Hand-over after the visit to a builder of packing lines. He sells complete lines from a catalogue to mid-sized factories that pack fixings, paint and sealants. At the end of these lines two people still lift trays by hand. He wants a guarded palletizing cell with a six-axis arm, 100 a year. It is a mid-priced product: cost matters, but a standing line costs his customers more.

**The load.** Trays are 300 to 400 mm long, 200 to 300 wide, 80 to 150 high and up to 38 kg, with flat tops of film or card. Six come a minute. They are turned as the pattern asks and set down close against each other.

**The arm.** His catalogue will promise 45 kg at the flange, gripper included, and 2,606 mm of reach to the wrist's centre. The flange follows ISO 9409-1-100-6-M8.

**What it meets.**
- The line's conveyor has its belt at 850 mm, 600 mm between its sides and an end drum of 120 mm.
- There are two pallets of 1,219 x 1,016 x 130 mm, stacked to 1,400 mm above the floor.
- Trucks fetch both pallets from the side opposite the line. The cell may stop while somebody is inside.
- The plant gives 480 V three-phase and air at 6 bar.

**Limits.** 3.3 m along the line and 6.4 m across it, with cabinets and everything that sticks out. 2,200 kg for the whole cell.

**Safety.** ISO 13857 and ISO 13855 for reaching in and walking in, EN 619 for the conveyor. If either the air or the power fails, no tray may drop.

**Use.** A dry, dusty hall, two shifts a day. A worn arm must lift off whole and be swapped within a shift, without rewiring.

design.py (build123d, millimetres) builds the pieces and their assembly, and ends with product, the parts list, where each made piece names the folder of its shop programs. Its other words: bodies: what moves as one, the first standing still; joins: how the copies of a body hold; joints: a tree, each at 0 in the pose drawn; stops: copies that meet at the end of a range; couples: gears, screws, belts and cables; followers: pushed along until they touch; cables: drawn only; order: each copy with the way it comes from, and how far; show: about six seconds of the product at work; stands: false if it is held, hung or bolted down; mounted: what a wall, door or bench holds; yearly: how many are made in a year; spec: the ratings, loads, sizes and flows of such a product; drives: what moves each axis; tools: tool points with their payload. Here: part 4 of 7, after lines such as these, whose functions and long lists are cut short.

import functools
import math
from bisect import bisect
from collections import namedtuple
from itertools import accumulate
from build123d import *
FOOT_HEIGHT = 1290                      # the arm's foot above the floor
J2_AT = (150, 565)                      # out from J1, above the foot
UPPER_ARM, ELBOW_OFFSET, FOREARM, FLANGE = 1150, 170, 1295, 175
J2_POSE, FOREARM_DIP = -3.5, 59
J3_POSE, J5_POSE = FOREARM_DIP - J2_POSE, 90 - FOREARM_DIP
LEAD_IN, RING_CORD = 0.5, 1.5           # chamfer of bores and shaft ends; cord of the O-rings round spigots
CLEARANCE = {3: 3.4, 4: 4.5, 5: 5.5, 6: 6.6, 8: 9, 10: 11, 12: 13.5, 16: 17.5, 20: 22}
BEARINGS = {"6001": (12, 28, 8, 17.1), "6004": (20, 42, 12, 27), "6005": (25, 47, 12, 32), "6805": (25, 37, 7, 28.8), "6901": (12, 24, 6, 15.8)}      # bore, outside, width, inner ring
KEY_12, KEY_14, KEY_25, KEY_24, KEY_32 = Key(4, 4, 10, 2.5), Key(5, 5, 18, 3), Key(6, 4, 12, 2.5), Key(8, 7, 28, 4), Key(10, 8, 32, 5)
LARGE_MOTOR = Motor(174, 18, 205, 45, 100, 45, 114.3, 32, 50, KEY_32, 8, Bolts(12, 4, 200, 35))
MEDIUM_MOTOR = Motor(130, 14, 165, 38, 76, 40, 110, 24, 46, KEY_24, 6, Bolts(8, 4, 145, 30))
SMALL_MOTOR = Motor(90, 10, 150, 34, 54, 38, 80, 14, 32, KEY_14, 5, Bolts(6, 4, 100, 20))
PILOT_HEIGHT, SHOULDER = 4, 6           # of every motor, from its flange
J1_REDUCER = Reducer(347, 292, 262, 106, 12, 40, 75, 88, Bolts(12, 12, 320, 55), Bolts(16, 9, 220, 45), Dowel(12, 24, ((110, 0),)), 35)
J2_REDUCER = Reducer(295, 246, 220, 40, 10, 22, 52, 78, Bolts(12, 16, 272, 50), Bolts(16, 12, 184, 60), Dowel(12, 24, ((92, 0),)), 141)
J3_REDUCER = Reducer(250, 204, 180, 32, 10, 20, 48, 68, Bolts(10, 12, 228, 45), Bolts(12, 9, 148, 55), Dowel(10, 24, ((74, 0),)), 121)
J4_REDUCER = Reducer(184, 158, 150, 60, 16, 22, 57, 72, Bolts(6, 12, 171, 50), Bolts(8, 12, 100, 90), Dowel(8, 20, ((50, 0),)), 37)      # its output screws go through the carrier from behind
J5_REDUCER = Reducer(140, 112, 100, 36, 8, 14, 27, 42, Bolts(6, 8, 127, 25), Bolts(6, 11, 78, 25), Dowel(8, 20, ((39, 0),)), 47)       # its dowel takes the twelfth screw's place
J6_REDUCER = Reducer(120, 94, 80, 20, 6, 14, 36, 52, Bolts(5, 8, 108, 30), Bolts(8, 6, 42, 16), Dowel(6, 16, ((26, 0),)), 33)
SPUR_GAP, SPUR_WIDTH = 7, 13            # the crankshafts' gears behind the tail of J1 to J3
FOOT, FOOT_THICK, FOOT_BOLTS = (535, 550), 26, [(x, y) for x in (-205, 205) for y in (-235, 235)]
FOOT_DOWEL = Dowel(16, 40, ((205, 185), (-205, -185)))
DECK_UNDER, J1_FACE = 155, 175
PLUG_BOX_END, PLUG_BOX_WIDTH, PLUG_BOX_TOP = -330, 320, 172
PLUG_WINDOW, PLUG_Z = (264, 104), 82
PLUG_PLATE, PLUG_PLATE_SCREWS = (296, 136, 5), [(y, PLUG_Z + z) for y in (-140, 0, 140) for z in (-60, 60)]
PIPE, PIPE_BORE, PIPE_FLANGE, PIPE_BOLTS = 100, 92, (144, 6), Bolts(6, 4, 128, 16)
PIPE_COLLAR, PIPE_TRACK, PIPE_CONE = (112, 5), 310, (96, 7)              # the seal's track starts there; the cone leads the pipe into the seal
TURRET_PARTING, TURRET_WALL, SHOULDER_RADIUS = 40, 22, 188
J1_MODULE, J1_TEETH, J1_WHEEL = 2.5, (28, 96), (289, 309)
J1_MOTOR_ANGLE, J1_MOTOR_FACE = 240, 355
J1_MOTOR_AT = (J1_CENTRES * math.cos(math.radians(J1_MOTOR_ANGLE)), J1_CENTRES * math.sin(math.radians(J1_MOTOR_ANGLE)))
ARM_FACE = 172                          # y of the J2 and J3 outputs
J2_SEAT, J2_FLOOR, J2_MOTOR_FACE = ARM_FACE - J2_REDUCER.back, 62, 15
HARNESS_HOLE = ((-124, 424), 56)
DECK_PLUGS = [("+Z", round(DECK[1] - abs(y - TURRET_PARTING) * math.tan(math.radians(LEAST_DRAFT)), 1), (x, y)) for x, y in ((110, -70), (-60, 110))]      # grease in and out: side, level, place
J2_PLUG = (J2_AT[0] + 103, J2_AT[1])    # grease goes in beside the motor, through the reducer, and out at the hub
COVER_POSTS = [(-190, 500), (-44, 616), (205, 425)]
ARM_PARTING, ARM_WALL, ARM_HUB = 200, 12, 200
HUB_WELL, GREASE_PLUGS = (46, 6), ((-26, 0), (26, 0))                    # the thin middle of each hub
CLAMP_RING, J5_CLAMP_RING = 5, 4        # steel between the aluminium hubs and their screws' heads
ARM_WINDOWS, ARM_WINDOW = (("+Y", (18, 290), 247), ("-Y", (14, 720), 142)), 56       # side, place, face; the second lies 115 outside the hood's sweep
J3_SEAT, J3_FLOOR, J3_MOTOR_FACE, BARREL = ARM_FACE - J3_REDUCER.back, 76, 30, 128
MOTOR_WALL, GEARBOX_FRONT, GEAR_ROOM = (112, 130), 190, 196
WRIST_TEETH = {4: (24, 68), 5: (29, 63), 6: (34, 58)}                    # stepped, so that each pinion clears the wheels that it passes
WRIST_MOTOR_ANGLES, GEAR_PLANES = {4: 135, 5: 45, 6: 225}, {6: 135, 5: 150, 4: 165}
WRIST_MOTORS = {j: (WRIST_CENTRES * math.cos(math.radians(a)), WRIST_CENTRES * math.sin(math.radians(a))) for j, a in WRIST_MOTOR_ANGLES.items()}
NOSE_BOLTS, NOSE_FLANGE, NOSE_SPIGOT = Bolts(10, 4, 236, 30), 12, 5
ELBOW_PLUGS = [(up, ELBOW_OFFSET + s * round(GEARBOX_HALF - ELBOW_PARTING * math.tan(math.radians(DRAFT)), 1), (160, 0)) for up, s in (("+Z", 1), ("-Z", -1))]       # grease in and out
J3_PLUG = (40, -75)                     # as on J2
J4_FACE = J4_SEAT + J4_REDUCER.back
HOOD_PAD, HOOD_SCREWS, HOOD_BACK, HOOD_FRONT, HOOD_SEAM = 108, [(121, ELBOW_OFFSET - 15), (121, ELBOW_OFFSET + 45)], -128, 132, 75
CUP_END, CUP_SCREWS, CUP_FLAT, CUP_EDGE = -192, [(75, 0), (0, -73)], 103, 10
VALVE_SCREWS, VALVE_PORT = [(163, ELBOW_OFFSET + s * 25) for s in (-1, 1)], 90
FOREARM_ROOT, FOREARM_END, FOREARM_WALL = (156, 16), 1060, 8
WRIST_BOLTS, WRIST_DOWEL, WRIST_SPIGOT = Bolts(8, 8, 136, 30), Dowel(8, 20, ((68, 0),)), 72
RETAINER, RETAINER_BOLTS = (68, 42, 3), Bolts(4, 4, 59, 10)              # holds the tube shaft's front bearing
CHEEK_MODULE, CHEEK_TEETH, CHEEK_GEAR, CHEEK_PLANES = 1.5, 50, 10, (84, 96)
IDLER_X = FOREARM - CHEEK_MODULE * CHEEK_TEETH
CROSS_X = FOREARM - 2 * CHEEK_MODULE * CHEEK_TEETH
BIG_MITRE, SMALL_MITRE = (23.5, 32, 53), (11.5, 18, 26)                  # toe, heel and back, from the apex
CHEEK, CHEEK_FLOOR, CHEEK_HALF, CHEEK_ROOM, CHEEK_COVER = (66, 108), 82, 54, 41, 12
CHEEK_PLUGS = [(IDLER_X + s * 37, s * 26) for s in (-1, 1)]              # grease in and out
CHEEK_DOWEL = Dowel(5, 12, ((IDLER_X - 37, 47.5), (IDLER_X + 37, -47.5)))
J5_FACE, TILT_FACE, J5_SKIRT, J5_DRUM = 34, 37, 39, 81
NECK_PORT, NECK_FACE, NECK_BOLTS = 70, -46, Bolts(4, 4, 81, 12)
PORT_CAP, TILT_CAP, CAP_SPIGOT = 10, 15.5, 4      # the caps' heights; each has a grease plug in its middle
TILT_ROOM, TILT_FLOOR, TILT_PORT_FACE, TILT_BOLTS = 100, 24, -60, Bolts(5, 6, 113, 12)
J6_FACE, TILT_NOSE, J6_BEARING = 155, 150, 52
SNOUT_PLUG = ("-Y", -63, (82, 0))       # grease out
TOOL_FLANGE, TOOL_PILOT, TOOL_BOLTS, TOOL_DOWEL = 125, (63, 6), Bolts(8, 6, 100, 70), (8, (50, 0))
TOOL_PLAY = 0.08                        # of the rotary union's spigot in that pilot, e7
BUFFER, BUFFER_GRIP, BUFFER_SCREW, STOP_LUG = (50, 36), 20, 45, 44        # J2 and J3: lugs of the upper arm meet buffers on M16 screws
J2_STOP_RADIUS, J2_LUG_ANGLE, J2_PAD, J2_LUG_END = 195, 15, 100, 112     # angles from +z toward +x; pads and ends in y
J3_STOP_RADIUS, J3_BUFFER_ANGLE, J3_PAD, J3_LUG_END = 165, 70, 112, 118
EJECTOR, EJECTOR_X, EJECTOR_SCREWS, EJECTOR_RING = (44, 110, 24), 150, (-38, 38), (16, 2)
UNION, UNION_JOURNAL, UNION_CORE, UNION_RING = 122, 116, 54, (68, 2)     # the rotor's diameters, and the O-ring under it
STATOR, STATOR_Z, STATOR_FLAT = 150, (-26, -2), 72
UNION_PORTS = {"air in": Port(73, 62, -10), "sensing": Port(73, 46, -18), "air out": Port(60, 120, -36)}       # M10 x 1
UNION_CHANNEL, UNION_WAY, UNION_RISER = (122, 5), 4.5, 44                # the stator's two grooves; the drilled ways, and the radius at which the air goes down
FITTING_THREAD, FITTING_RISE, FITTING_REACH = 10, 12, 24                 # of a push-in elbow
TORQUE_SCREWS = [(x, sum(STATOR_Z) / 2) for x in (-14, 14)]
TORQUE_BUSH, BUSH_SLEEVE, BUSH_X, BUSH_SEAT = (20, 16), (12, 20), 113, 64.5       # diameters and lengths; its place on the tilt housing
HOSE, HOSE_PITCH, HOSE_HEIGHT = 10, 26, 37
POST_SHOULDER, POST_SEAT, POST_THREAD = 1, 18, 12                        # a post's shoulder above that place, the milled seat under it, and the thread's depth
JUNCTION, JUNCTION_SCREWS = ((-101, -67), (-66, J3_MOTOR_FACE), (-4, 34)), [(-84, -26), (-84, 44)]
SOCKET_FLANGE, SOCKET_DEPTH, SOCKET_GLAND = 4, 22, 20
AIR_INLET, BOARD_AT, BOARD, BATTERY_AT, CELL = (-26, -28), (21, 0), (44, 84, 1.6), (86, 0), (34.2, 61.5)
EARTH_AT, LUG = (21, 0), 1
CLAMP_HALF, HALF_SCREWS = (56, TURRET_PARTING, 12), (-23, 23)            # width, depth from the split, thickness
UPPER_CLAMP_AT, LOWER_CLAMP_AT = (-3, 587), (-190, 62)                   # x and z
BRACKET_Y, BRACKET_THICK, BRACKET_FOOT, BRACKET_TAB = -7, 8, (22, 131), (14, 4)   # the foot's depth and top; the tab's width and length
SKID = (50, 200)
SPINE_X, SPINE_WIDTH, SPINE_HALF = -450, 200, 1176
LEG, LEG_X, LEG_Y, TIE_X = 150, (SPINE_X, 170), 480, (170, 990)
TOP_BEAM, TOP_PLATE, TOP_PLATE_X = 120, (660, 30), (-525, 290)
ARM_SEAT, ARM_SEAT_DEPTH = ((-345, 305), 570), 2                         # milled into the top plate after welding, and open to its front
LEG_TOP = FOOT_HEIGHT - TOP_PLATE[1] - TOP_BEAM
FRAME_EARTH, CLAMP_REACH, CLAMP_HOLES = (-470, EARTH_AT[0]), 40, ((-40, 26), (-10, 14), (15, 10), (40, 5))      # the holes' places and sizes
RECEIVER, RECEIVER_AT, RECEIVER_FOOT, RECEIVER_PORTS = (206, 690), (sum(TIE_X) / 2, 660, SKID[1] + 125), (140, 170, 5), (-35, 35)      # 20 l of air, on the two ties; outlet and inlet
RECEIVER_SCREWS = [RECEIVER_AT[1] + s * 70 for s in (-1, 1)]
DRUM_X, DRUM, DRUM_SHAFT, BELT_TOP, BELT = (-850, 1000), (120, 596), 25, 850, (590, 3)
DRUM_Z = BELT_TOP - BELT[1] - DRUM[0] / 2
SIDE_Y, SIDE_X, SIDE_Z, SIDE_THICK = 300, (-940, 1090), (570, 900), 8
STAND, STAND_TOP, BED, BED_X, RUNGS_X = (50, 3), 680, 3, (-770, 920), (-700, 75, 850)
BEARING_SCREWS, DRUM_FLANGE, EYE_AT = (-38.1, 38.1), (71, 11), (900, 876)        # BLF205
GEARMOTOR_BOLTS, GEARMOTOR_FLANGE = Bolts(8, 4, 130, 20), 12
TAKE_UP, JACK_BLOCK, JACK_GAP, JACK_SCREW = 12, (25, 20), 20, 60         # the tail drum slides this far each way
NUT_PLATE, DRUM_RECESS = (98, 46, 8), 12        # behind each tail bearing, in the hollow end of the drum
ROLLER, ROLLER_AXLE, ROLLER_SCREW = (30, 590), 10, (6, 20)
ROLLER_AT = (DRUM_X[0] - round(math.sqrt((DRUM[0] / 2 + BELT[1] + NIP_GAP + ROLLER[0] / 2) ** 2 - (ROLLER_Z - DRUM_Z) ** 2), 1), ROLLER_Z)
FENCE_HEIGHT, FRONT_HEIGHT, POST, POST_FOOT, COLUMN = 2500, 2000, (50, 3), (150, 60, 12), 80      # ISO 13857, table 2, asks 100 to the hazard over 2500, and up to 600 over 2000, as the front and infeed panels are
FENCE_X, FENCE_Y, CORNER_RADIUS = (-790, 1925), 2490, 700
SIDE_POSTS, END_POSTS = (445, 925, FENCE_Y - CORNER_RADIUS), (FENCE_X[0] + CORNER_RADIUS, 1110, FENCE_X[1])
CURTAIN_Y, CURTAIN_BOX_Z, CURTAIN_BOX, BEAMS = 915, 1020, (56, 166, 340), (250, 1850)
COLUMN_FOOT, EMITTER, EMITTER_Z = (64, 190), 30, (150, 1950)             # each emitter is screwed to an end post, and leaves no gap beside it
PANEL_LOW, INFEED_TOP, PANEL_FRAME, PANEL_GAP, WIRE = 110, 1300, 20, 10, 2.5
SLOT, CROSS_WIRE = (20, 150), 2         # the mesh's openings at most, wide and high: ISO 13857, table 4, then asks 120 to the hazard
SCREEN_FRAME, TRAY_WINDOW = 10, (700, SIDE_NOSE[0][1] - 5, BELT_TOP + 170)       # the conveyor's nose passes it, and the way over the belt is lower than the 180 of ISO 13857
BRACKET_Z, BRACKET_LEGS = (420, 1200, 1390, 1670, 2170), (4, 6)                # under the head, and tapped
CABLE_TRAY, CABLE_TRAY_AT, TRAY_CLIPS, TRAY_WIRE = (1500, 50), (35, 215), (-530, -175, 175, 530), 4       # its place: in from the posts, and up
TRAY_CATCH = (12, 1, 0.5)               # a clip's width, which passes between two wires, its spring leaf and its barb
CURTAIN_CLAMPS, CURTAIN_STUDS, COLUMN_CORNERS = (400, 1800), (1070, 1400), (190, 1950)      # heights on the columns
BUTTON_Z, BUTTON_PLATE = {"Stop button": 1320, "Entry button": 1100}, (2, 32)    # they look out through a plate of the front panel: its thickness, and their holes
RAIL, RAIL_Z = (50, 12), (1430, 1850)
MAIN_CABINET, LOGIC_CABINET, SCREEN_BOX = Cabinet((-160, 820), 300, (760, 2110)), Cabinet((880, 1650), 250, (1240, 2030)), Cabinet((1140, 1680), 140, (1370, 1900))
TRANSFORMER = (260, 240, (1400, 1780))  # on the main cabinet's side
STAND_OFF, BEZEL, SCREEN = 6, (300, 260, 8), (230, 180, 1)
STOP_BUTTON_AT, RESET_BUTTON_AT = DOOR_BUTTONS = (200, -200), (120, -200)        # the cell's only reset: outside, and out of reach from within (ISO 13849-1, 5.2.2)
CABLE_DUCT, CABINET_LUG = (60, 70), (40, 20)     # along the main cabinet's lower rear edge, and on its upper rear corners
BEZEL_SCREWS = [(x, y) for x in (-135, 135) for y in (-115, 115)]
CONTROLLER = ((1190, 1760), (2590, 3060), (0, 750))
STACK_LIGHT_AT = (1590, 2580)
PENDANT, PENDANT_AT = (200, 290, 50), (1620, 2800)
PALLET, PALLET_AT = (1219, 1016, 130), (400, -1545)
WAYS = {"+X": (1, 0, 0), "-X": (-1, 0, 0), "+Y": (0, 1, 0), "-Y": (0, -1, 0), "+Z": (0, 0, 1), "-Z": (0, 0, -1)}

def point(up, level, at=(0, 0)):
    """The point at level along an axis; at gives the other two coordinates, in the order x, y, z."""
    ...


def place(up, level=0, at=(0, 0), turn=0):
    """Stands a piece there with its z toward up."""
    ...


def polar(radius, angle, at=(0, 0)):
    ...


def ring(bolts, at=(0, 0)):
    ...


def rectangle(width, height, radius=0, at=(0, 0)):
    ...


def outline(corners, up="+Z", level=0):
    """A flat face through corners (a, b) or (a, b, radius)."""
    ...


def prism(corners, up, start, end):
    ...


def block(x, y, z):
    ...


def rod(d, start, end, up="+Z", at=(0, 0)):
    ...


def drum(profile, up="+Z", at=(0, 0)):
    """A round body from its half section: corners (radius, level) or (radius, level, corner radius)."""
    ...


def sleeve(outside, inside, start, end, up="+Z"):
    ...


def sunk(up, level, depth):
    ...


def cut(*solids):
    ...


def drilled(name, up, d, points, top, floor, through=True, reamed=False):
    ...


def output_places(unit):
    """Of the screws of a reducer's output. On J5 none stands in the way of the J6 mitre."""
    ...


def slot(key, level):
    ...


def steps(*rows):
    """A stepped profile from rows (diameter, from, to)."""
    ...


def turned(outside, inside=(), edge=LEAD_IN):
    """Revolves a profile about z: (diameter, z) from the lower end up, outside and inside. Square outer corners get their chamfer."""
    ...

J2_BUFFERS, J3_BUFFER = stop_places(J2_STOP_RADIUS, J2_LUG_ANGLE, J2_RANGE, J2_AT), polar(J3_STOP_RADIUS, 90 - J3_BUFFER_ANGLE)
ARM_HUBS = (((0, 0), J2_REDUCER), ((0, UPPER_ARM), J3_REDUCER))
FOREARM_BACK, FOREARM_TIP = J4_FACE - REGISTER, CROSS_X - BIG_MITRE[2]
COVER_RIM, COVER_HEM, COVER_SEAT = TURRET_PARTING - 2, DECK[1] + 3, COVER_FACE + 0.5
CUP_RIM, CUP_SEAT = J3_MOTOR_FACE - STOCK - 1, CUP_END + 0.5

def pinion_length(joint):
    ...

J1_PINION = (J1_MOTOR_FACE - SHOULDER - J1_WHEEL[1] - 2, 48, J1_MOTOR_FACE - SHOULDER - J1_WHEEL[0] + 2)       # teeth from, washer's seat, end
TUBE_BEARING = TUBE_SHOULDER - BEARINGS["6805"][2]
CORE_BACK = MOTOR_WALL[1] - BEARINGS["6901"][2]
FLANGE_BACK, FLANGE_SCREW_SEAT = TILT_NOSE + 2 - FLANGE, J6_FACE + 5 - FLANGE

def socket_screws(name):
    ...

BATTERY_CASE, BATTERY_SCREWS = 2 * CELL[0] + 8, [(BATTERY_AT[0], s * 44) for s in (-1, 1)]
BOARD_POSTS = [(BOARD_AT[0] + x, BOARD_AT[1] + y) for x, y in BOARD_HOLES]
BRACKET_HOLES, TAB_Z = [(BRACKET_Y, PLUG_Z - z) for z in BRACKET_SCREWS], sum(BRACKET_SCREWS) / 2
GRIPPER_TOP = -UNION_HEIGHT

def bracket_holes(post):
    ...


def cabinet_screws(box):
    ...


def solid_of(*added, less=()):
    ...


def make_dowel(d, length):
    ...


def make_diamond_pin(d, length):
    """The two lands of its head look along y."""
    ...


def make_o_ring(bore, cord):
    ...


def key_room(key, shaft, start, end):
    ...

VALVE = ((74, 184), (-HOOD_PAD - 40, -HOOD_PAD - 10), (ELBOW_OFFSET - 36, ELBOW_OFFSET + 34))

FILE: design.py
def make_valve_box():
    x, y, z = VALVE
    shell = block(x, y, z)
    return solid_of(shell.fillet(4, shell.edges()), block((HOOD_FRONT + 8, x[1] - 4), (y[1] - 1, -HOOD_PAD), (z[0] + 4, z[1] - 4)),
                    less=[*[rod(CLEARANCE[5], y[0], -HOOD_PAD, "+Y", p) for p in VALVE_SCREWS], *[rod(10, y[0], -HOOD_PAD - 14, "+Y", p) for p in VALVE_SCREWS]])


def make_hose_post():
    """Its two eyes are bell-mouthed: the hoses slide through them at a slant when J4 winds them round the forearm."""
    head = prism(rectangle(HOSE_PITCH + 22, 22, 10, (0, HOSE_HEIGHT)), "+X", -10, 10)
    eye = [(0, -10), (HOSE / 2 + 4, -10), (HOSE / 2 - 1.8, 0, 18), (HOSE / 2 + 4, 10), (0, 10)]
    return solid_of(head, rod(16, POST_SHOULDER, HOSE_HEIGHT), rod(8, -10, POST_SHOULDER), less=[drum(eye, "+X", (s * HOSE_PITCH / 2, HOSE_HEIGHT)) for s in (-1, 1)])


def union_port(name):
    """z out of the port, y along the union's axis."""
    radius, angle, z = UNION_PORTS[name]
    return Rot(0, 0, angle) * place("+X", radius, (0, z))


def port_room(name, inner):
    """Its spot face and thread, and the way on from there to the radius inner."""
    shapes = rod(17, 0, 3), rod(FITTING_THREAD, -FITTING_THREAD - 1, 0), rod(UNION_WAY, inner - UNION_PORTS[name].radius, 0)
    return [union_port(name) * shape for shape in shapes]


def make_union_rotor():
    """Mates with ISO 9409-1-100-6-M8, and takes the dowel in a radial slot. Air leaves at its side; the sensing way opens through its core into the gripper's chamber."""
    (low, high), (bore, cord), foot, (air, sensing, outlet) = STATOR_Z, UNION_RING, GRIPPER_TOP - 4, UNION_PORTS.values()
    with BuildPart() as rotor:
        turned(steps((TOOL_PILOT[0] - 0.04, foot, GRIPPER_TOP), (UNION, GRIPPER_TOP, low - 0.2), (UNION_JOURNAL, low - 0.2, high + 0.2), (UNION, high + 0.2, 0), (TOOL_PILOT[0] - TOOL_PLAY, 0, TOOL_PILOT[1] - 1)))
        cut(rod(UNION_CORE, foot, 0), sleeve(bore + 2.7 * cord, bore, GRIPPER_TOP, GRIPPER_TOP + 0.8 * cord))
        drilled("tool screws", "+Z", CLEARANCE[TOOL_BOLTS.size], ring(TOOL_BOLTS), 0, GRIPPER_TOP)
        with BuildSketch(), Locations(TOOL_DOWEL[1]):
            SlotOverall(TOOL_DOWEL[0] + 2, TOOL_DOWEL[0])
        extrude(amount=-11, mode=Mode.SUBTRACT)
        cut(Rot(0, 0, outlet.angle) * rod(UNION_WAY, UNION_RISER, UNION / 2, "+X", (0, air.z)), rod(UNION_WAY + 1, outlet.z - 4, air.z + 4, "+Z", polar(UNION_RISER, outlet.angle)), *port_room("air out", UNION_RISER))
        cut(rod(UNION_WAY, -UNION / 2, 0, "+X", (0, sensing.z)))
    return rotor.part


def make_union_stator():
    """Its three seals and its bearings are left off"""
    (low, high), (groove, width), inlets = STATOR_Z, UNION_CHANNEL, ("air in", "sensing")
    with BuildPart() as stator:
        turned(steps((STATOR, low, high)), steps((UNION_JOURNAL + 0.1, low, high)))
        cut(block((-STATOR, STATOR), (STATOR_FLAT, STATOR), STATOR_Z), *[rod(5, STATOR_FLAT - 10, STATOR_FLAT, "+Y", p) for p in TORQUE_SCREWS])
        for name in inlets:
            cut(rod(groove, UNION_PORTS[name].z - width / 2, UNION_PORTS[name].z + width / 2), *port_room(name, UNION_JOURNAL / 2))
    return stator.part


def make_torque_bush():
    """z from its seat. Its two sleeves and the rubber between them are drawn as one"""
    (outside, width), (inner, length) = TORQUE_BUSH, BUSH_SLEEVE
    proud = (length - width) / 2
    with BuildPart() as bush:
        turned(steps((inner, 0, proud), (outside + 0.08, proud, length - proud), (inner, length - proud, length)), steps((CLEARANCE[6], 0, length)))
    return bush.part


def make_ejector():
    """Air comes in at +y and leaves through the silencer at -y; the suction port is underneath."""
    width, length, height = EJECTOR
    return solid_of(prism(rectangle(width, length - 16, 4), "+Z", 0, height), rod(14, length / 2 - 9, length / 2 + 8, "+Y", (0, height / 2)), rod(18, -length / 2 - 14, 9 - length / 2, "+Y", (0, height / 2)),
                    less=[rod(12, 0, height / 2 + 2), sleeve(EJECTOR_RING[0] + 2.7 * EJECTOR_RING[1], EJECTOR_RING[0], 0, 0.8 * EJECTOR_RING[1]), *[rod(CLEARANCE[4], 0, height, "+Z", (0, y)) for y in EJECTOR_SCREWS]])


def make_elbow_fitting():
    """Its hose comes in at +y."""
    size, level = FITTING_THREAD, FITTING_RISE
    return solid_of(rod(size, -size, 0), prism([polar(8, 60 * k) for k in range(6)], "+Z", 0, 4), rod(14, 4, level + 7), rod(13, 0, FITTING_REACH, "+Y", (0, level)),
                    less=[rod(6, -size, level + 4), rod(5, 0, FITTING_REACH, "+Y", (0, level))])


def make_blanking_plug():
    return solid_of(rod(10, -8, 0), rod(14, 0, 3), less=[prism([polar(2.9, 60 * k) for k in range(6)], "+Z", -2, 3)])


# ================================================================ Bought: the cell's units
FOOT_STUD = SKID[0] + 30


def make_levelling_foot():
    """Its ear, toward +x, takes an M16 floor anchor beside the tube."""
    return solid_of(drum([(0, 0), (60, 0), (60, 6), (30, 12), (10, 12), (10, FOOT_STUD), (0, FOOT_STUD)]), prism(rectangle(190, 60, 20, (95, 0)), "+Z", 0, 10), less=[rod(18, 0, 10, "+Z", (160, 0))])


PORT_END = -RECEIVER[1] / 2 - 25


def make_air_receiver():
    """Along x, about its middle. Its valves are drawn as plain stubs"""
    (d, length), (long, wide, thick), span, floor = RECEIVER, RECEIVER_FOOT, (TIE_X[1] - TIE_X[0]) / 2, SKID[1] - RECEIVER_AT[2]
    vessel = lambda wall: drum([(0, wall - length / 2), (d / 2 - wall, wall - length / 2, 45 - wall), (d / 2 - wall, length / 2 - wall, 45 - wall), (0, length / 2 - wall)], "+X")
    feet = [prism([(s * x, floor + z) for x, z in ((span + 15, 0), (span + 15, thick), (span + 15 - long + thick, thick), (span + 15 - long + thick, 80), (span + 15 - long, 80), (span + 15 - long, 0))], "+Y", -wide / 2, wide / 2) for s in (-1, 1)]
    stubs = [*(rod(18, PORT_END, 1 - length / 2, "+X", (y, 0)) for y in RECEIVER_PORTS), rod(20, d / 2 - 1, d / 2 + 45), rod(16, 1 - d / 2, -d / 2 - 30)]
    return solid_of(vessel(0), *feet, *stubs, less=[vessel(2.5), *[rod(CLEARANCE[6], floor, floor + thick, "+Z", (s * span, y - RECEIVER_AT[1])) for s in (-1, 1) for y in RECEIVER_SCREWS]])


SIDE_OUT = SIDE_Y + SIDE_THICK
DRUM_KEY, DRUM_END = SIDE_OUT + 60, SIDE_OUT + 104


def make_drum(driven):
    """z is the cell's -y."""
    half, end = DRUM[1] / 2, SIDE_OUT + 34
    drive = [prism(slot(KEY_24, DRUM_KEY), "+X", DRUM_SHAFT / 2 - KEY_24.depth, DRUM_SHAFT), rod(8, DRUM_END - 24, DRUM_END)] if driven else []
    disc = half - DRUM_RECESS
    hollows = [sleeve(DRUM[0] - 8, DRUM_SHAFT + 4, *span) for span in ((-half, -disc), (10 - disc, disc - 10), (disc, half))]
    return solid_of(rod(DRUM[0], -half, half), rod(DRUM_SHAFT + 4, -SIDE_OUT, SIDE_OUT + 2 * driven), rod(DRUM_SHAFT, -end, DRUM_END if driven else end), less=[*hollows, *drive])


def make_transfer_roller():
    """A tube with a bearing in each end, drawn as one"""
    (d, length), end = ROLLER, ROLLER[1] / 2 - 9
    return solid_of(sleeve(d, ROLLER_AXLE + 0.1, -length / 2, length / 2), less=[rod(d - 3, -end, end)])


ROLLER_THREADS = [(s * SIDE_Y, s * (SIDE_Y - 15)) for s in (-1, 1)]


def make_roller_axle():
    return solid_of(rod(ROLLER_AXLE, -SIDE_Y, SIDE_Y), less=[rod(ROLLER_SCREW[0], *span) for span in ROLLER_THREADS])


def make_belt():
    around = lambda r: prism(rectangle(DRUM_X[1] - DRUM_X[0] + 2 * r, 2 * r, r, (sum(DRUM_X) / 2, DRUM_Z)), "+Y", -BELT[0] / 2, BELT[0] / 2)
    return solid_of(around(DRUM[0] / 2 + BELT[1]), less=[around(DRUM[0] / 2)])


def make_flange_bearing():
    outside, thick = DRUM_FLANGE
    ears = prism([(44, 0, 30), (0, 53, 9.5), (-44, 0, 30), (0, -53, 9.5)], "+Z", 0, thick)
    return solid_of(ears, rod(outside, 0, thick), rod(62, 0, 19.8), less=[rod(34.2, 0, 20), *[rod(10, 0, thick, "+Z", (0, z)) for z in BEARING_SCREWS]])


def make_gearmotor():
    """A worm gearmotor on its output flange; the motor lies along the conveyor."""
    case, holes = block((-48, 48), (-38, 38), (30, 108)), [rod(CLEARANCE[8], 0, GEARMOTOR_FLANGE, "+Z", p) for p in ring(GEARMOTOR_BOLTS)]
    return solid_of(prism(rectangle(114, 114, 12), "+Z", 0, GEARMOTOR_FLANGE), rod(70, 0, 31), case.fillet(8, case.edges()), rod(92, -230, -60, "+X", (0, 78)), rod(60, -62, -40, "+X", (0, 78)), less=[rod(40.2, 0, 108), *holes])


def make_gearmotor_output():
    return solid_of(sleeve(40, DRUM_SHAFT, 2, 109), less=[key_room(KEY_24, DRUM_SHAFT, 2, 109)])


def make_photo_eye():
    return solid_of(rod(12, -SIDE_THICK, 0), prism([polar(10, 60 * k) for k in range(6)], "+Z", 0, 4), rod(12, 4, 50))


def make_post_cap():
    """Drawn free: the post squeezes its rib."""
    plug = POST[0] - 2 * POST[1]
    return solid_of(prism(rectangle(POST[0], POST[0], 2 * POST[1]), "+Z", 0, 5), prism(rectangle(plug, plug, POST[1]), "+Z", -12, 0),
                    prism(rectangle(plug + 1, plug + 1, POST[1]), "+Z", -9, -6), less=[prism(rectangle(plug - 6, plug - 6), "+Z", -12, 0)])


# span: between the posts' middles; none: a quarter circle about the origin, from +x to +y. window: width, sill and head. buttons: where they stand along it
Panel = namedtuple("Panel", "span low far_post grams high frame window buttons", defaults=(FENCE_HEIGHT, PANEL_FRAME, None, None))


def panel_brackets(panel):
    """Each bracket's frame (on its post's axis, x toward the panel) and the post's width."""
    ends = [(Location(), POST[0]), (Location((panel.span, 0, 0), (0, 0, 180)), panel.far_post)] if panel.span else \
           [(Location((CORNER_RADIUS, 0, 0), (0, 0, 90)), POST[0]), (Pos(0, CORNER_RADIUS, 0), POST[0])]
    heights = [z for z in BRACKET_Z if panel.low < z < panel.high]
    return [(end * Pos(0, 0, z), post) for end, post in ends for z in (heights[0], heights[-1])]


def bracket(post):
    """A fork round the post; its far leg is tapped."""
    half, (near, far) = post / 2, (post / 2 + leg for leg in BRACKET_LEGS)
    return block((half - 20, half + PANEL_GAP + 2), (-near, far), (-35, 35)).cut(
        block((-half, half), (-half, half), (-35, 35)), rod(CLEARANCE[6], -near, 0, "+Y", (half - 10, 0)), rod(6, 0, far, "+Y", (half - 10, 0)))


def panel_rails(panel):
    """The heights of their undersides."""
    return [panel.low, *[(panel.low + panel.high - panel.frame) / 2] * (panel.high - panel.low > 1500), panel.high - panel.frame]


def panel_ends(panel):
    return POST[0] / 2 + PANEL_GAP, (panel.span or math.pi / 2 * CORNER_RADIUS) - panel.far_post / 2 - PANEL_GAP


def wires_between(first, last, wire, opening):
    """The middles of wires that part a clear width into equal openings, none over the size given."""
    span = last - first + wire
    count = math.ceil(span / (opening + wire))
    return [first - wire / 2 + span * k / count for k in range(1, count)]


def upright_wires(panel):
    start, end = panel_ends(panel)
    return wires_between(start + panel.frame, end - panel.frame, WIRE, SLOT[0])


def cross_wires(panel):
    rails = panel_rails(panel)
    return [z for under, over in zip(rails, rails[1:]) for z in wires_between(under + panel.frame, over, CROSS_WIRE, SLOT[1])]


@functools.cache
def make_panel(panel):
    """Welded mesh in a tube frame. The cross wires are drawn square, and their welds are left off"""
    low, high, frame = panel.low, panel.high, panel.frame
    start, end = panel_ends(panel)

    def bar(thick, along, z, inward=0):
        if panel.span:
            return block(along, (inward - thick / 2, inward + thick / 2), z)
        first, last = (math.degrees(v / CORNER_RADIUS) for v in along)
        return Solid.revolve(outline(rectangle(thick, z[1] - z[0], 0, (CORNER_RADIUS - inward, sum(z) / 2)), "+Y"), last - first, Axis.Z).rotate(Axis.Z, first)
    rails, uprights, inner, gone = panel_rails(panel), upright_wires(panel), end - frame / 2, []
    bars = [bar(frame, (x, x + frame), (low, high)) for x in (start, end - frame)]
    bars += [rod(WIRE, low + frame / 2, high - frame / 2, "+Z", (x, 0) if panel.span else polar(CORNER_RADIUS, math.degrees(x / CORNER_RADIUS))) for x in uprights]
    ends = dict.fromkeys(cross_wires(panel), inner)
    if panel.window:
        width, sill, head = panel.window
        left, right = (panel.span - width) / 2, (panel.span + width) / 2
        rails += [sill - frame, head]
        bars.append(bar(frame, (left - frame, right + frame), (sill, head)))
        gone.append(bar(2 * frame, (left, right), (sill, head)))
    if panel.buttons:
        (thick, hole), plate = BUTTON_PLATE, (rails[1] + frame / 2, CURTAIN_BOX_Z + CURTAIN_BOX[2])
        edge = max(x for x in uprights if x < panel.buttons - CURTAIN_BOX[1] / 2)
        bars.append(bar(thick, (edge, inner), plate))
        gone += [rod(hole, -frame, frame, "+Y", (panel.buttons, z)) for z in BUTTON_Z.values()]
        ends.update({z: edge for z in ends if plate[0] < z < plate[1]})
    bars += [bar(CROSS_WIRE, (start + frame / 2, x), (z - CROSS_WIRE / 2, z + CROSS_WIRE / 2), (WIRE + CROSS_WIRE) / 2 + 0.1) for z, x in ends.items()]
    return solid_of(*bars, *[bar(frame, (start, end), (z, z + frame)) for z in rails], *[bracket(post).moved(at) for at, post in panel_brackets(panel)], less=gone)


def make_cable_tray():
    """A wire basket along x, with a post at the origin; its spring clips are pushed onto the bottom rails of the two panels from inside."""
    (length, size), (near, floor), wire = CABLE_TRAY, CABLE_TRAY_AT, TRAY_WIRE
    far, top, rail = near + size, floor + size, PANEL_LOW + PANEL_FRAME
    along = [block((-length / 2, length / 2), (y, y + wire), (z, z + wire)) for y in (near, far - wire) for z in (floor, top - wire)]
    hoops = [block((x - wire / 2, x + wire / 2), (near, far), (floor, top)).cut(block((x - wire, x + wire), (near + wire, far - wire), (floor + wire, top))) for x in range(50 - length // 2, length // 2, 100)]
    jaw, (wide, leaf, barb) = PANEL_FRAME / 2, TRAY_CATCH
    clip = [(-jaw - 3, rail + leaf), (-jaw - 3, rail + barb), (-jaw, rail - barb), (-jaw, rail), (jaw, rail), (jaw, PANEL_LOW), (-jaw, PANEL_LOW), (-jaw, PANEL_LOW - 2), (jaw + 2, PANEL_LOW - 2), (jaw + 2, floor - 2),
            (far, floor - 2), (far, floor), (jaw, floor), (jaw, rail + leaf)]
    return solid_of(*along, *hoops, *[prism(clip, "+X", x - wide / 2, x + wide / 2) for x in TRAY_CLIPS])


def make_curtain_column():
    """A light curtain's receiver in its column, with a window for the beams toward +y."""
    (foot, step), half = COLUMN_FOOT, COLUMN / 2
    holes = [rod(CLEARANCE[6], -COLUMN, COLUMN, "+X", (y, z)) for y, z in bracket_holes(COLUMN) if y < 0 and z in (BRACKET_Z[0], BRACKET_Z[3])]
    holes += [rod(CLEARANCE[10], 0, 8, "+Z", (x, y)) for x, y, _ in rectangle(COLUMN + 40, COLUMN + 40)]      # anchors
    return solid_of(prism(rectangle(COLUMN, COLUMN, 4), "+Z", step, FRONT_HEIGHT), prism(rectangle(foot, foot, 4), "+Z", 0, step), prism(rectangle(COLUMN + 70, COLUMN + 70, 8), "+Z", 0, 8),
                    less=[prism(rectangle(COLUMN - 6, COLUMN - 6), "+Z", step + 8, FRONT_HEIGHT - 3), prism(rectangle(foot - 8, foot - 8), "+Z", 8, step + 8), block((-8, 8), (half - 1.5, half), BEAMS), *holes])


EMITTER_SCREWS, EMITTER_THREAD = (BRACKET_Z[0], BRACKET_Z[3]), 12


def make_curtain_emitter():
    """y from its back, which lies on the post, to its window."""
    room = block((2 - EMITTER / 2, EMITTER / 2 - 2), (2, EMITTER - 3), (EMITTER_Z[0] + 3, EMITTER_Z[1] - 3)).cut(*[rod(16, 0, EMITTER_THREAD + 3, "+Y", (0, z)) for z in EMITTER_SCREWS])
    return solid_of(prism(rectangle(EMITTER, EMITTER, 3, (0, EMITTER / 2)), "+Z", *EMITTER_Z),
                    less=[room, block((-8, 8), (EMITTER - 1.5, EMITTER), BEAMS), *[rod(6, 0, EMITTER_THREAD, "+Y", (0, z)) for z in EMITTER_SCREWS]])


def make_curtain_clamp():
    """It holds the curtain in its column; the beams pass through it."""
    return solid_of(prism(rectangle(56, 56, 4), "+Z", 0, 6), less=[prism(rectangle(20, 40, 8), "+Z", 0, 6)])


def make_column_corner():
    """It guards the column's edge toward +x and +y."""
    half = COLUMN / 2
    return solid_of(prism(rectangle(22, 22, 4, (half - 8, half - 8)), "+Z", 0, 50), less=[prism(rectangle(COLUMN, COLUMN, 4), "+Z", 0, 50)])


CURTAIN_BOX_AT = (FENCE_X[1] - COLUMN / 2, CURTAIN_Y - (COLUMN + CURTAIN_BOX[1]) / 2)
BOX_BUTTONS = [(0, z - CURTAIN_BOX_Z) for z in BUTTON_Z.values()]


def make_curtain_box():
    """The button station of a gate; its two buttons look out toward +x."""
    depth, width, height = CURTAIN_BOX
    room = prism(rectangle(depth - 4, width - 4, 2), "+Z", 2, height - 2).cut(*[rod(30, depth / 2 - 8, depth / 2, "+X", p) for p in BOX_BUTTONS])
    return solid_of(prism(rectangle(depth, width, 4), "+Z", 0, height), less=[room, *[rod(22, depth / 2 - 8, depth / 2, "+X", p) for p in BOX_BUTTONS]])


PANEL_LEAD = 60       # from the rail
LIGHT_HOLE = (STACK_LIGHT_AT[0], STACK_LIGHT_AT[1] - FENCE_Y - POST[0] / 2 - RAIL[1])


def on_door(spots):
    """The screen box's x and z of places on its door."""
    return [(sum(SCREEN_BOX.x) / 2 - x, sum(SCREEN_BOX.z) / 2 + y) for x, y in spots]


def make_cabinet(box):
    """x and z are the cell's; y runs from the rail to the door. Its switchgear is one block."""
    (x0, x1), (z0, z1), back, front = box.x, box.z, STAND_OFF, STAND_OFF + box.depth
    door = block((x0 + 12, x1 - 12), (front - 19, front), (z0 + 12, z1 - 12))
    handle = block((x0 + 24, x0 + 44), (front - 1, front + 8), ((z0 + z1) / 2 - 40, (z0 + z1) / 2 + 40))
    kept = [*(rod(24, 0, back + 12, "+Y", p) for p in cabinet_screws(box)), block((x0 + 170, x1 - 170), (back + 1, back + 20), (z0 + 120, z1 - 120))]
    holes = [rod(8, 0, 15, "+Y", p) for p in cabinet_screws(box)]
    if box is MAIN_CABINET:
        width, depth, z = TRANSFORMER
        kept.append(block((x0 - width, x0 + 1), (back + 30, back + 30 + depth), z))
        holes.append(block((x0 - width + 3, x0), (back + 33, back + 27 + depth), (z[0] + 3, z[1] - 3)))
        (deep, high), (lug, proud) = CABLE_DUCT, CABINET_LUG
        kept += [block(box.x, (back, back + deep), (z0 - high, z0 + 1)), *(block((x, x + lug), (back, back + lug), (z1 - 1, z1 + proud)) for x in (x0, x1 - lug))]
        holes += [block(box.x, (back + 2, back + deep - 2), (z0 - high + 2, z0)), *(block((x, x + 60), (back, back + 2), (z0 - high + 15, z0 - 15)) for x in range(x0 + 30, x1 - 60, 86))]
    if box is LOGIC_CABINET:
        kept.append(rod(32, z1 - 20, z1, "+Z", LIGHT_HOLE))
        holes.append(rod(20, z1 - 20, z1, "+Z", LIGHT_HOLE))
    if box is SCREEN_BOX:
        kept += [rod(d + 8, front - 8, front, "+Y", p) for d, spots in ((4, BEZEL_SCREWS), (22, DOOR_BUTTONS)) for p in on_door(spots)]
        holes += [rod(d, front - 8, front, "+Y", p) for d, spots in ((4, BEZEL_SCREWS), (22, DOOR_BUTTONS)) for p in on_door(spots)]
        holes.append(rod(8, z0, z0 + 2, "+Z", (on_door([STOP_BUTTON_AT])[0][0], PANEL_LEAD)))
    room = block((x0 + 2, x1 - 2), (back + 2, front - 20), (z0 + 2, z1 - 2)).fuse(block((x0 + 14, x1 - 14), (front - 21, front - 2), (z0 + 14, z1 - 14))).cut(*kept)
    return solid_of(block(box.x, (back, front - 18), box.z), door.fillet(6, door.edges().filter_by(Axis.Y)), handle, *kept, less=[room, *holes])


def make_bezel():
    return solid_of(prism(rectangle(*BEZEL[:2], 6), "+Z", 0, BEZEL[2]), less=[rod(CLEARANCE[4], 0, BEZEL[2], "+Z", p) for p in BEZEL_SCREWS])


def make_screen():
    return solid_of(prism(rectangle(*SCREEN[:2], 3), "+Z", 0, SCREEN[2]))


def make_stop_button():
    """A ring nut holds it in the door; that is drawn as a boss of the door"""
    return solid_of(drum([(0, -30), (10, -30), (10, -8), (11, -8), (11, 0), (14, 0), (14, 18), (20, 20), (20, 30, 6), (0, 32)]))


def make_push_button():
    """Held like the stop button."""
    return solid_of(drum([(0, -30), (10, -30), (10, -8), (11, -8), (11, 0), (15, 0), (15, 26), (11, 26), (11, 30, 2), (0, 30)]))


def make_pendant():
    """It lies on its back, with its screen and its stop button up."""
    width, length, height = PENDANT
    case = prism(rectangle(width, length, 30), "+Z", 0, height)
    return solid_of(case.fillet(6, case.faces().sort_by(Axis.Z)[-1].edges()), rod(30, height, height + 20, "+Z", (70, 110)), less=[prism(rectangle(130, 100, 3, (-15, 70)), "+Z", height - 2, height)])


LAMP, LAMP_START = (50, 42), 290


def make_stack_light():
    return solid_of(rod(20, -20, 0), drum([(0, 0), (30, 0), (30, 8), (11, 30), (11, LAMP_START - 50), (LAMP[0] / 2, LAMP_START - 30), (LAMP[0] / 2, LAMP_START), (0, LAMP_START)]), rod(16, LAMP_START, LAMP_START + 4 * LAMP[1]),
                    rod(LAMP[0], LAMP_START + 4 * LAMP[1], LAMP_START + 4 * LAMP[1] + 22))


def make_controller():
    """Its transformer, amplifiers and boards are one block."""
    x, y, z = CONTROLLER
    shell = block(x, y, (60, z[1]))
    feet = [rod(50, 0, 61, "+Z", (a, b)) for a in (x[0] + 50, x[1] - 50) for b in (y[0] + 50, y[1] - 50)]
    louvres = [block((x[0], x[0] + 1), (y[0] + 80, y[1] - 80), (v, v + 14)) for v in range(200, 620, 40)]
    return solid_of(shell.fillet(8, shell.edges().filter_by(Axis.Z)), *feet, less=[block((x[0] + 3, x[1] - 3), (y[0] + 3, y[1] - 3), (100, z[1] - 3)), *louvres])


def make_pallet():
    length, width, height = PALLET
    slots = [prism(rectangle(60, 340, 20, ((i - 2.5) * 180, y)), "+Z", 0, height) for i in range(6) for y in (-230, 230)]
    forks = [prism(rectangle(330, 180, 25, (x, 5)), "+Y", -width, width) for x in (-270, 270)] + [prism(rectangle(280, 180, 25, (y, 5)), "+X", -length, length) for y in (-225, 225)]
    return solid_of(prism(rectangle(length, width, 30), "+Z", 0, height), less=[*slots, *forks])


# ================================================================ Where things stand
AT_FLOOR = Location()
AT_FOOT = Pos(0, 0, FOOT_HEIGHT)
AT_J2 = AT_FOOT * Pos(J2_AT[0], 0, J2_AT[1]) * Rot(0, J2_POSE, 0)
AT_J3 = AT_J2 * Pos(0, 0, UPPER_ARM) * Rot(0, J3_POSE, 0)
AT_J4 = AT_J3 * Pos(0, 0, ELBOW_OFFSET)
AT_J5 = AT_J4 * Pos(FOREARM, 0, 0) * Rot(0, J5_POSE, 0)
AT_FLANGE = AT_J5 * place("+X", FLANGE, turn=90)
AT_GRIPPER = Pos(AT_FLANGE.position)
AT_PLUGS = AT_FOOT * place("-X", PLUG_BOX_END, (0, PLUG_Z))
LOWER_CLAMP = AT_FOOT * Pos(point("+Y", BRACKET_Y - BRACKET_THICK / 2 - CLAMP_HALF[1], LOWER_CLAMP_AT)) * Rot(0, 90, 0)      # z along the leads
UPPER_CLAMP = AT_FOOT * Pos(point("+Y", 0, UPPER_CLAMP_AT))
FITTINGS = {name: AT_GRIPPER * union_port(name) * Rot(0, 0, 90 * (name == "air out")) for name in UNION_PORTS}
CROSS, IDLER, CENTRE = (CROSS_X, 0), (IDLER_X, 0), (FOREARM, 0)

MOTORS = {1: LARGE_MOTOR, 2: LARGE_MOTOR, 3: MEDIUM_MOTOR, 4: SMALL_MOTOR, 5: SMALL_MOTOR, 6: SMALL_MOTOR}
MOTOR_SIZES = {"Large": (1, 2), "Medium": (3,), "Small": (4, 5, 6)}
REDUCERS = {1: J1_REDUCER, 2: J2_REDUCER, 3: J3_REDUCER, 4: J4_REDUCER, 5: J5_REDUCER, 6: J6_REDUCER}
MOTOR_AT = {1: AT_FOOT * place("-Z", J1_MOTOR_FACE, J1_MOTOR_AT, -90), 2: AT_FOOT * place("+Y", J2_MOTOR_FACE, J2_AT, 90), 3: AT_J3 * place("+Y", J3_MOTOR_FACE, turn=180),
            **{j: AT_J4 * place("+X", MOTOR_WALL[0], at, 180 * (at[0] > 0)) for j, at in WRIST_MOTORS.items()}}

CASE_AT = {1: AT_FOOT * place("-Z", J1_FACE), 2: AT_FOOT * place("+Y", ARM_FACE, J2_AT), 3: AT_J3 * place("+Y", ARM_FACE),
           4: AT_J4 * place("+X", J4_FACE), 5: AT_J4 * place("-Y", J5_FACE, CENTRE), 6: AT_J5 * place("+X", J6_FACE)}
CARRIER_AT = {**CASE_AT, 2: AT_J2 * place("+Y", ARM_FACE), 3: AT_J2 * place("+Y", ARM_FACE, (0, UPPER_ARM)), 5: AT_J5 * place("-Y", J5_FACE), 6: CASE_AT[6] * Rot(0, 0, 90)}


def meshing(angle, counts):
    """The turn of a pinion that stands at this angle from its wheel."""
    return angle + 180 - (180 - angle * counts[1]) / counts[0]


ROTOR_AT = {**MOTOR_AT, 1: AT_FOOT * place("-Z", J1_MOTOR_FACE, J1_MOTOR_AT, meshing(-J1_MOTOR_ANGLE, J1_TEETH)),
            **{j: AT_J4 * place("+X", MOTOR_WALL[0], WRIST_MOTORS[j], meshing(a, WRIST_TEETH[j])) for j, a in WRIST_MOTOR_ANGLES.items()}}
PINION_END = {1: J1_PINION[1], **{j: pinion_length(j) for j in (4, 5, 6)}}
WASHER = {1: (44, CLEARANCE[8], 4), **{j: (22, CLEARANCE[5], 2) for j in (4, 5, 6)}}
COVER_WASHER, HOOD_WASHER = (22, CLEARANCE[6], 2), (14, CLEARANCE[5], 1.2)
ALONG_FOREARM, ALONG_TILT = AT_J4 * place("+X"), AT_J5 * place("+X", turn=150 + J5_POSE)
ACROSS_NECK, ACROSS_WRIST = AT_J4 * place("+Y", 0, CROSS), AT_J4 * place("+Y", 0, CENTRE)
IDLERS = [AT_J4 * place("+Y", CHEEK_PLANES[0], IDLER, 180 / CHEEK_TEETH), AT_J4 * place("-Y", CHEEK_PLANES[1] + CHEEK_GEAR, IDLER, 180 / CHEEK_TEETH)]
BIG_MITRES = [AT_J4 * place("-X", CROSS_X), ACROSS_NECK]
SMALL_MITRES = [*BIG_MITRES, ACROSS_WRIST, ALONG_TILT]

Bearing = namedtuple("Bearing", "size frame level outer inner pressed")         # the bodies that carry its two rings, and which ring is pressed
SEATS = {"tube, rear": Bearing("6805", ALONG_FOREARM, TUBE_BEARING, "J4 input", "tube shaft", "inner"),
         "tube, front": Bearing("6005", ALONG_FOREARM, FOREARM_TIP - BEARINGS["6005"][2], "forearm", "tube shaft", "inner"),
         "core, rear": Bearing("6901", ALONG_FOREARM, CORE_BACK, "elbow", "core shaft", "inner"),
         "core, front": Bearing("6901", BIG_MITRES[0], SMALL_MITRE[2], "tube shaft", "core shaft", "outer"),
         "cross tube, inner": Bearing("6005", ACROSS_NECK, BIG_MITRE[2], "forearm", "cross tube", "inner"),
         "cross tube, outer": Bearing("6005", ACROSS_NECK, CHEEK_FLOOR - BEARINGS["6005"][2], "forearm", "cross tube", "inner"),
         "cross shaft, inner": Bearing("6901", ACROSS_NECK, SMALL_MITRE[2], "cross tube", "cross shaft", "outer"),
         "cross shaft, outer": Bearing("6901", ACROSS_NECK, CHEEK[1], "forearm", "cross shaft", "inner"),
         "through shaft, inner": Bearing("6901", ACROSS_WRIST, SMALL_MITRE[2], "tilt", "through shaft", "outer"),
         "through shaft, outer": Bearing("6901", ACROSS_WRIST, CHEEK[1], "forearm", "through shaft", "inner"),
         "J5 idler": Bearing("6001", IDLERS[0], 0.5, "J5 idler", "forearm", "outer"),
         "J6 idler": Bearing("6001", IDLERS[1], 0.5, "J6 idler", "forearm", "outer"),
         "J6 input": Bearing("6004", ALONG_TILT, J6_BEARING, "tilt", "J6 input", "inner")}

# Each with the body that carries it
GREASE_PLUG_AT = [*(("upper arm", AT_J2 * place("+Y", ARM_HUB + 1, (x + a, z + b))) for (x, z), _ in ARM_HUBS for a, b in GREASE_PLUGS), *(("turret", AT_FOOT * place(*plug)) for plug in DECK_PLUGS),
                  *(("elbow", AT_J3 * place(*plug)) for plug in ELBOW_PLUGS), *(("forearm", AT_J4 * place("+Y", CHEEK[1] + CHEEK_COVER, p)) for p in CHEEK_PLUGS),
                  ("turret", AT_FOOT * place("-Y", J2_MOTOR_FACE, J2_PLUG)), ("elbow", AT_J3 * place("-Y", J3_MOTOR_FACE, J3_PLUG)), ("forearm", AT_J4 * place("-Y", NECK_FACE - PORT_CAP, CROSS)),
                  ("tilt", AT_J5 * place("-Y", TILT_PORT_FACE - TILT_CAP)), ("tilt", AT_J5 * place(*SNOUT_PLUG))]
# A reducer's dowel is pressed into the link on its output before the two meet, so that no press works through its bearings.
OUTPUT_LINKS = {1: "Base-1", 2: "Upper arm-1", 3: "Upper arm-1", 4: "Forearm-1", 5: "Tilt housing-1", 6: "Tool flange-1"}
# Each with the joint face that it crosses, seen from the piece that it is pressed into, and that piece
DOWELS = {**{f"J{j} dowel": (r.dowel, CARRIER_AT[j], "-Z", 0, OUTPUT_LINKS[j]) for j, r in REDUCERS.items()}, "Foot dowel": (FOOT_DOWEL, AT_FOOT, "+Z", 0, "Top plate-1"),
          "Wrist dowel": (WRIST_DOWEL, AT_J4, "-X", FOREARM_END, "Wrist housing-1"),
          **{name: (CHEEK_DOWEL._replace(places=(at,)), AT_J4, "+Y", CHEEK[1], "Wrist housing-1") for name, at in zip(("Cheek dowel", "Cheek diamond pin"), CHEEK_DOWEL.places)}}
DIAMOND_PINS = {**{f"J{j} dowel": (0, 0) for j in REDUCERS}, "Cheek diamond pin": CHEEK_DOWEL.places[0]}       # each with the centre that it gives way toward
SPIGOT_RINGS = {"Pipe O-ring": ("cell", PIPE, AT_FOOT * place("-Z", DECK_UNDER + PIPE_COLLAR[1])), "Nose O-ring": ("elbow", GEAR_ROOM, AT_J4 * place("+X", GEARBOX_FRONT)),
                "Wrist O-ring": ("forearm", WRIST_SPIGOT, AT_J4 * place("-X", FOREARM_END)), "Port O-ring": ("forearm", NECK_PORT, AT_J4 * place("-Y", NECK_FACE, CROSS)),
                "Tilt O-ring": ("tilt", TILT_ROOM, AT_J5 * place("-Y", TILT_PORT_FACE))}
LOWER_WINDOW, UPPER_WINDOW = (AT_J2 * place(up, face, at) for up, at, face in ARM_WINDOWS)
GROMMET_AT = [LOWER_WINDOW, AT_FOOT * place("+Y", TURRET_PARTING + TURRET_WALL, HARNESS_HOLE[0])]


def spigot_ring(name):
    _, bore, frame = SPIGOT_RINGS[name]
    return frame * Pos(0, 0, -0.3 * RING_CORD) * make_o_ring(bore, RING_CORD)


def dowels(name):
    dowel, frame, up, level, _ = DOWELS[name]
    foot = sunk(up, level, dowel.length / 2)
    if name in DIAMOND_PINS:
        return [frame * Plane(point(up, foot, p), point(up, 0, p) - point(up, 0, DIAMOND_PINS[name]), WAYS[up]).location * make_diamond_pin(dowel.d, dowel.length) for p in dowel.places]
    return [frame * place(up, foot, p) * make_dowel(dowel.d, dowel.length) for p in dowel.places]


# The cell
SKID_Z, BEAM_Z, BED_TOP = sum(SKID) / 2, LEG_TOP + TOP_BEAM / 2, BELT_TOP - BELT[1]
BEAM_END = LEG_Y + LEG / 2
STANDS = [(x, s * (SIDE_OUT + STAND[0] / 2)) for x in (SPINE_X, TIE_X[1]) for s in (-1, 1)]
DRUMS = [place("-Y", 0, (x, DRUM_Z)) for x in DRUM_X]
AT_ROLLER, AT_RECEIVER = place("-Y", 0, ROLLER_AT), Pos(RECEIVER_AT)
CONVEYOR_SIDES = {"Right": "-Y", "Left": "+Y"}
DRUM_BEARINGS = [place("-Y", -SIDE_OUT, (DRUM_X[0], DRUM_Z)), *(place("+Y", SIDE_OUT, (x, DRUM_Z)) for x in DRUM_X)]
AT_GEARMOTOR = place("-Y", -SIDE_OUT, (DRUM_X[1], DRUM_Z))
JACK_TIP, JACKS = DRUM_X[0] + DRUM_FLANGE[0] / 2, [(s * (SIDE_OUT + JACK_BLOCK[0] / 2), DRUM_Z) for s in (-1, 1)]
LUGS = [AT_PLUGS * Pos(*EARTH_AT, PLUG_PLATE[2]), AT_FOOT * place("+Z", ARM_SEAT_DEPTH, FRAME_EARTH, -90)]
PEDESTAL_BACK = LEG_X[0] - LEG / 2
CABLE_CLAMPS = [*(place("-X", PEDESTAL_BACK, (LEG_Y, z)) for z in (400, 950)), place("-X", PEDESTAL_BACK, (150, BEAM_Z), -90)]
SIDE_POST_PLACES = [(FENCE_X[0], s * y) for s in (-1, 1) for y in SIDE_POSTS]
END_POST_PLACES = [(x, s * FENCE_Y) for s in (-1, 1) for x in END_POSTS]
POSTS = [*SIDE_POST_PLACES, *END_POST_PLACES, (FENCE_X[1], 0)]
RAIL_FACE = FENCE_Y + POST[0] / 2
BEHIND, IN_FRONT = Pos(0, RAIL_FACE + RAIL[1], 0), Pos(sum(SCREEN_BOX.x), -RAIL_FACE - RAIL[1], 0) * Rot(0, 0, 180)
AT_DOOR = place("-Y", -RAIL_FACE - RAIL[1] - STAND_OFF - SCREEN_BOX.depth, (sum(SCREEN_BOX.x) / 2, sum(SCREEN_BOX.z) / 2))
AT_STACK_LIGHT = Pos(*STACK_LIGHT_AT, LOGIC_CABINET.z[1])


def fence_run(x, y, heading):
    return Location((x, y, 0), (0, 0, heading))


COLUMNS = [fence_run(FENCE_X[1], s * CURTAIN_Y, 90 - s * 90) for s in (-1, 1)]
EMITTER_X = FENCE_X[1] + POST[0] / 2 - 10
EMITTERS = [fence_run(EMITTER_X, s * (FENCE_Y - POST[0] / 2), 90 + s * 90) for s in (-1, 1)]
CURTAIN_BOXES = [Pos(CURTAIN_BOX_AT[0], s * CURTAIN_BOX_AT[1], CURTAIN_BOX_Z) for s in (-1, 1)]
BUTTONS = {name: [at * place("+X", CURTAIN_BOX[0] / 2, p) for at in CURTAIN_BOXES] for name, p in zip(BUTTON_Z, BOX_BUTTONS)}
CORNERS = [column * place("+Z", z, turn=turn) for column in COLUMNS for z in COLUMN_CORNERS for turn in range(0, 360, 90)]
CABLE_TRAYS = [fence_run(END_POSTS[1], -FENCE_Y, 0), fence_run(FENCE_X[1], 0, 90)]
PANELS = {"Infeed panel": (Panel(2 * SIDE_POSTS[0], INFEED_TOP, POST[0], 4050, FRONT_HEIGHT), [fence_run(FENCE_X[0], -SIDE_POSTS[0], 90)]),
          "Infeed screen": (Panel(2 * SIDE_POSTS[0], PANEL_LOW, POST[0], 4650, INFEED_TOP - PANEL_GAP, SCREEN_FRAME, TRAY_WINDOW), [fence_run(FENCE_X[0], -SIDE_POSTS[0], 90)]),
          "Narrow panel": (Panel(SIDE_POSTS[1] - SIDE_POSTS[0], PANEL_LOW, POST[0], 7800), [fence_run(FENCE_X[0], s * SIDE_POSTS[0], s * 90) for s in (-1, 1)]),
          "Side panel": (Panel(SIDE_POSTS[2] - SIDE_POSTS[1], PANEL_LOW, POST[0], 11600), [fence_run(FENCE_X[0], s * SIDE_POSTS[1], s * 90) for s in (-1, 1)]),
          "Corner panel": (Panel(0, PANEL_LOW, POST[0], 13900), [fence_run(END_POSTS[0], s * SIDE_POSTS[2], 135 - s * 45) for s in (-1, 1)]),
          "Wide panel": (Panel(END_POSTS[1] - END_POSTS[0], PANEL_LOW, POST[0], 14850), [fence_run(END_POSTS[0], s * FENCE_Y, 0) for s in (-1, 1)]),
          "End panel": (Panel(END_POSTS[2] - END_POSTS[1], PANEL_LOW, POST[0], 11050), [fence_run(END_POSTS[1], s * FENCE_Y, 0) for s in (-1, 1)]),
          "Front panel": (Panel(CURTAIN_Y, PANEL_LOW, COLUMN, 10350, FRONT_HEIGHT, buttons=CURTAIN_BOX_AT[1]), [fence_run(FENCE_X[1], 0, s * 90) for s in (-1, 1)])}
PANEL_SCREWS = {width: [run * at * place("-Y", -post / 2 - BRACKET_LEGS[0], (post / 2 - 10, 0)) for panel, runs in PANELS.values() for run in runs for at, post in panel_brackets(panel) if post == width]
                for width in (POST[0], COLUMN)}


def panels(name):
    return [run * make_panel(PANELS[name][0]) for run in PANELS[name][1]]


# ---------------------------------------------------------------- Screws; level is where the heads bear, and up the way they look
Screws = namedtuple("Screws", "body size length frame up level spots button", defaults=([(0, 0)], False))
CASE_ON = {1: "turret", 2: "turret", 3: "elbow", 4: "elbow", 5: "forearm", 6: "tilt"}
CARRIER_ON = {1: "cell", 2: "upper arm", 3: "upper arm", 4: "forearm", 5: "tilt", 6: "flange"}
MOTOR_ON = {1: "turret", 2: "turret", 3: "elbow", 4: "elbow", 5: "elbow", 6: "elbow"}
HUB_GRIP = ARM_HUB + 6 - ARM_FACE
CARRIER_GRIP = {1: J1_FACE - DECK_UNDER, 2: HUB_GRIP + CLAMP_RING, 3: HUB_GRIP + CLAMP_RING, 4: -J4_REDUCER.tail, 5: J5_FACE - TILT_FLOOR + J5_CLAMP_RING, 6: FLANGE + FLANGE_SCREW_SEAT - J6_FACE}
DRAW_BOLTS = {1: 25, 2: 40, 3: 35, 4: 45, 5: 30, 6: 16}


def bolted(body, bolts, frame, up, level, at=(0, 0), button=False):
    return Screws(body, bolts.size, bolts.length, frame, up, level, ring(bolts, at), button)


SCREWS = {
    **{f"J{j} motor screw": bolted(MOTOR_ON[j], m.bolts, MOTOR_AT[j], "-Z", -m.flange) for j, m in MOTORS.items()},
    **{f"J{j} case screw": bolted(CASE_ON[j], r.case_bolts, CASE_AT[j], "+Z", -r.front) for j, r in REDUCERS.items()},
    **{f"J{j} carrier screw": Screws(CARRIER_ON[j], r.output_bolts.size, r.output_bolts.length, CARRIER_AT[j], "-Z" if j == 4 else "+Z", CARRIER_GRIP[j], output_places(r)) for j, r in REDUCERS.items()},
    **{f"J{j} draw bolt": Screws(f"J{j} rotor", MOTORS[j].draw_bolt, DRAW_BOLTS[j], ROTOR_AT[j], "+Z", SHOULDER + end + WASHER[j][2]) for j, end in PINION_END.items()},
    **{f"J{j} draw bolt": Screws(f"J{j} rotor", MOTORS[j].draw_bolt, DRAW_BOLTS[j], CASE_AT[j], "+Z", 2 - REDUCERS[j].tail - SPUR_GAP) for j in (2, 3)},
    "Foot screw": Screws("cell", 20, 50, AT_FOOT, "+Z", FOOT_THICK - 2, FOOT_BOLTS),
    "Pipe screw": bolted("cell", PIPE_BOLTS, AT_FOOT, "-Z", DECK_UNDER - PIPE_FLANGE[1]),
    "Connector plate screw": Screws("cell", 5, 12, AT_FOOT, "-X", PLUG_BOX_END - PLUG_PLATE[2], PLUG_PLATE_SCREWS),
    "Socket screw": Screws("cell", 4, 8, AT_PLUGS, "+Z", PLUG_PLATE[2] + SOCKET_FLANGE, [*socket_screws("power"), *socket_screws("encoder")]),
    "Battery screw": Screws("cell", 4, 10, AT_PLUGS, "+Z", PLUG_PLATE[2] + 6, BATTERY_SCREWS),
    "Board screw": Screws("cell", 3, 6, AT_PLUGS, "-Z", -10 - BOARD[2], BOARD_POSTS),
    "Harness bracket screw": Screws("cell", 4, 12, AT_PLUGS, "+Z", PLUG_PLATE[2], BRACKET_HOLES),
    **{f"{name} clamp screw": Screws(carrier, 5, 2 * CLAMP_HALF[1] + 10, at, "-Y", -CLAMP_HALF[1], [(x, 0) for x in HALF_SCREWS]) for name, carrier, at in (("Lower", "cell", LOWER_CLAMP), ("Upper", "turret", UPPER_CLAMP))},
    "Shoulder cover screw": Screws("turret", 6, 16, AT_FOOT, "-Y", COVER_SEAT - COVER_WASHER[2], COVER_POSTS, True),
    "Nose screw": bolted("elbow", NOSE_BOLTS, AT_J4, "+X", GEARBOX_FRONT + NOSE_FLANGE),
    "J2 buffer screw": Screws("turret", 16, BUFFER_SCREW, AT_FOOT, "+Y", J2_PAD + BUFFER_GRIP, J2_BUFFERS),
    "J3 buffer screw": Screws("elbow", 16, BUFFER_SCREW, AT_J3, "+Y", J3_PAD + BUFFER_GRIP, [J3_BUFFER]),
    "Retainer screw": bolted("forearm", RETAINER_BOLTS, AT_J4, "+X", FOREARM_TIP + RETAINER[2], button=True),
    "Junction screw": Screws("elbow", 4, 12, AT_J3, "-Y", J3_MOTOR_FACE - 4, JUNCTION_SCREWS),
    "J3 cover screw": Screws("elbow", 6, 16, AT_J3, "-Y", CUP_SEAT - COVER_WASHER[2], CUP_SCREWS, True),
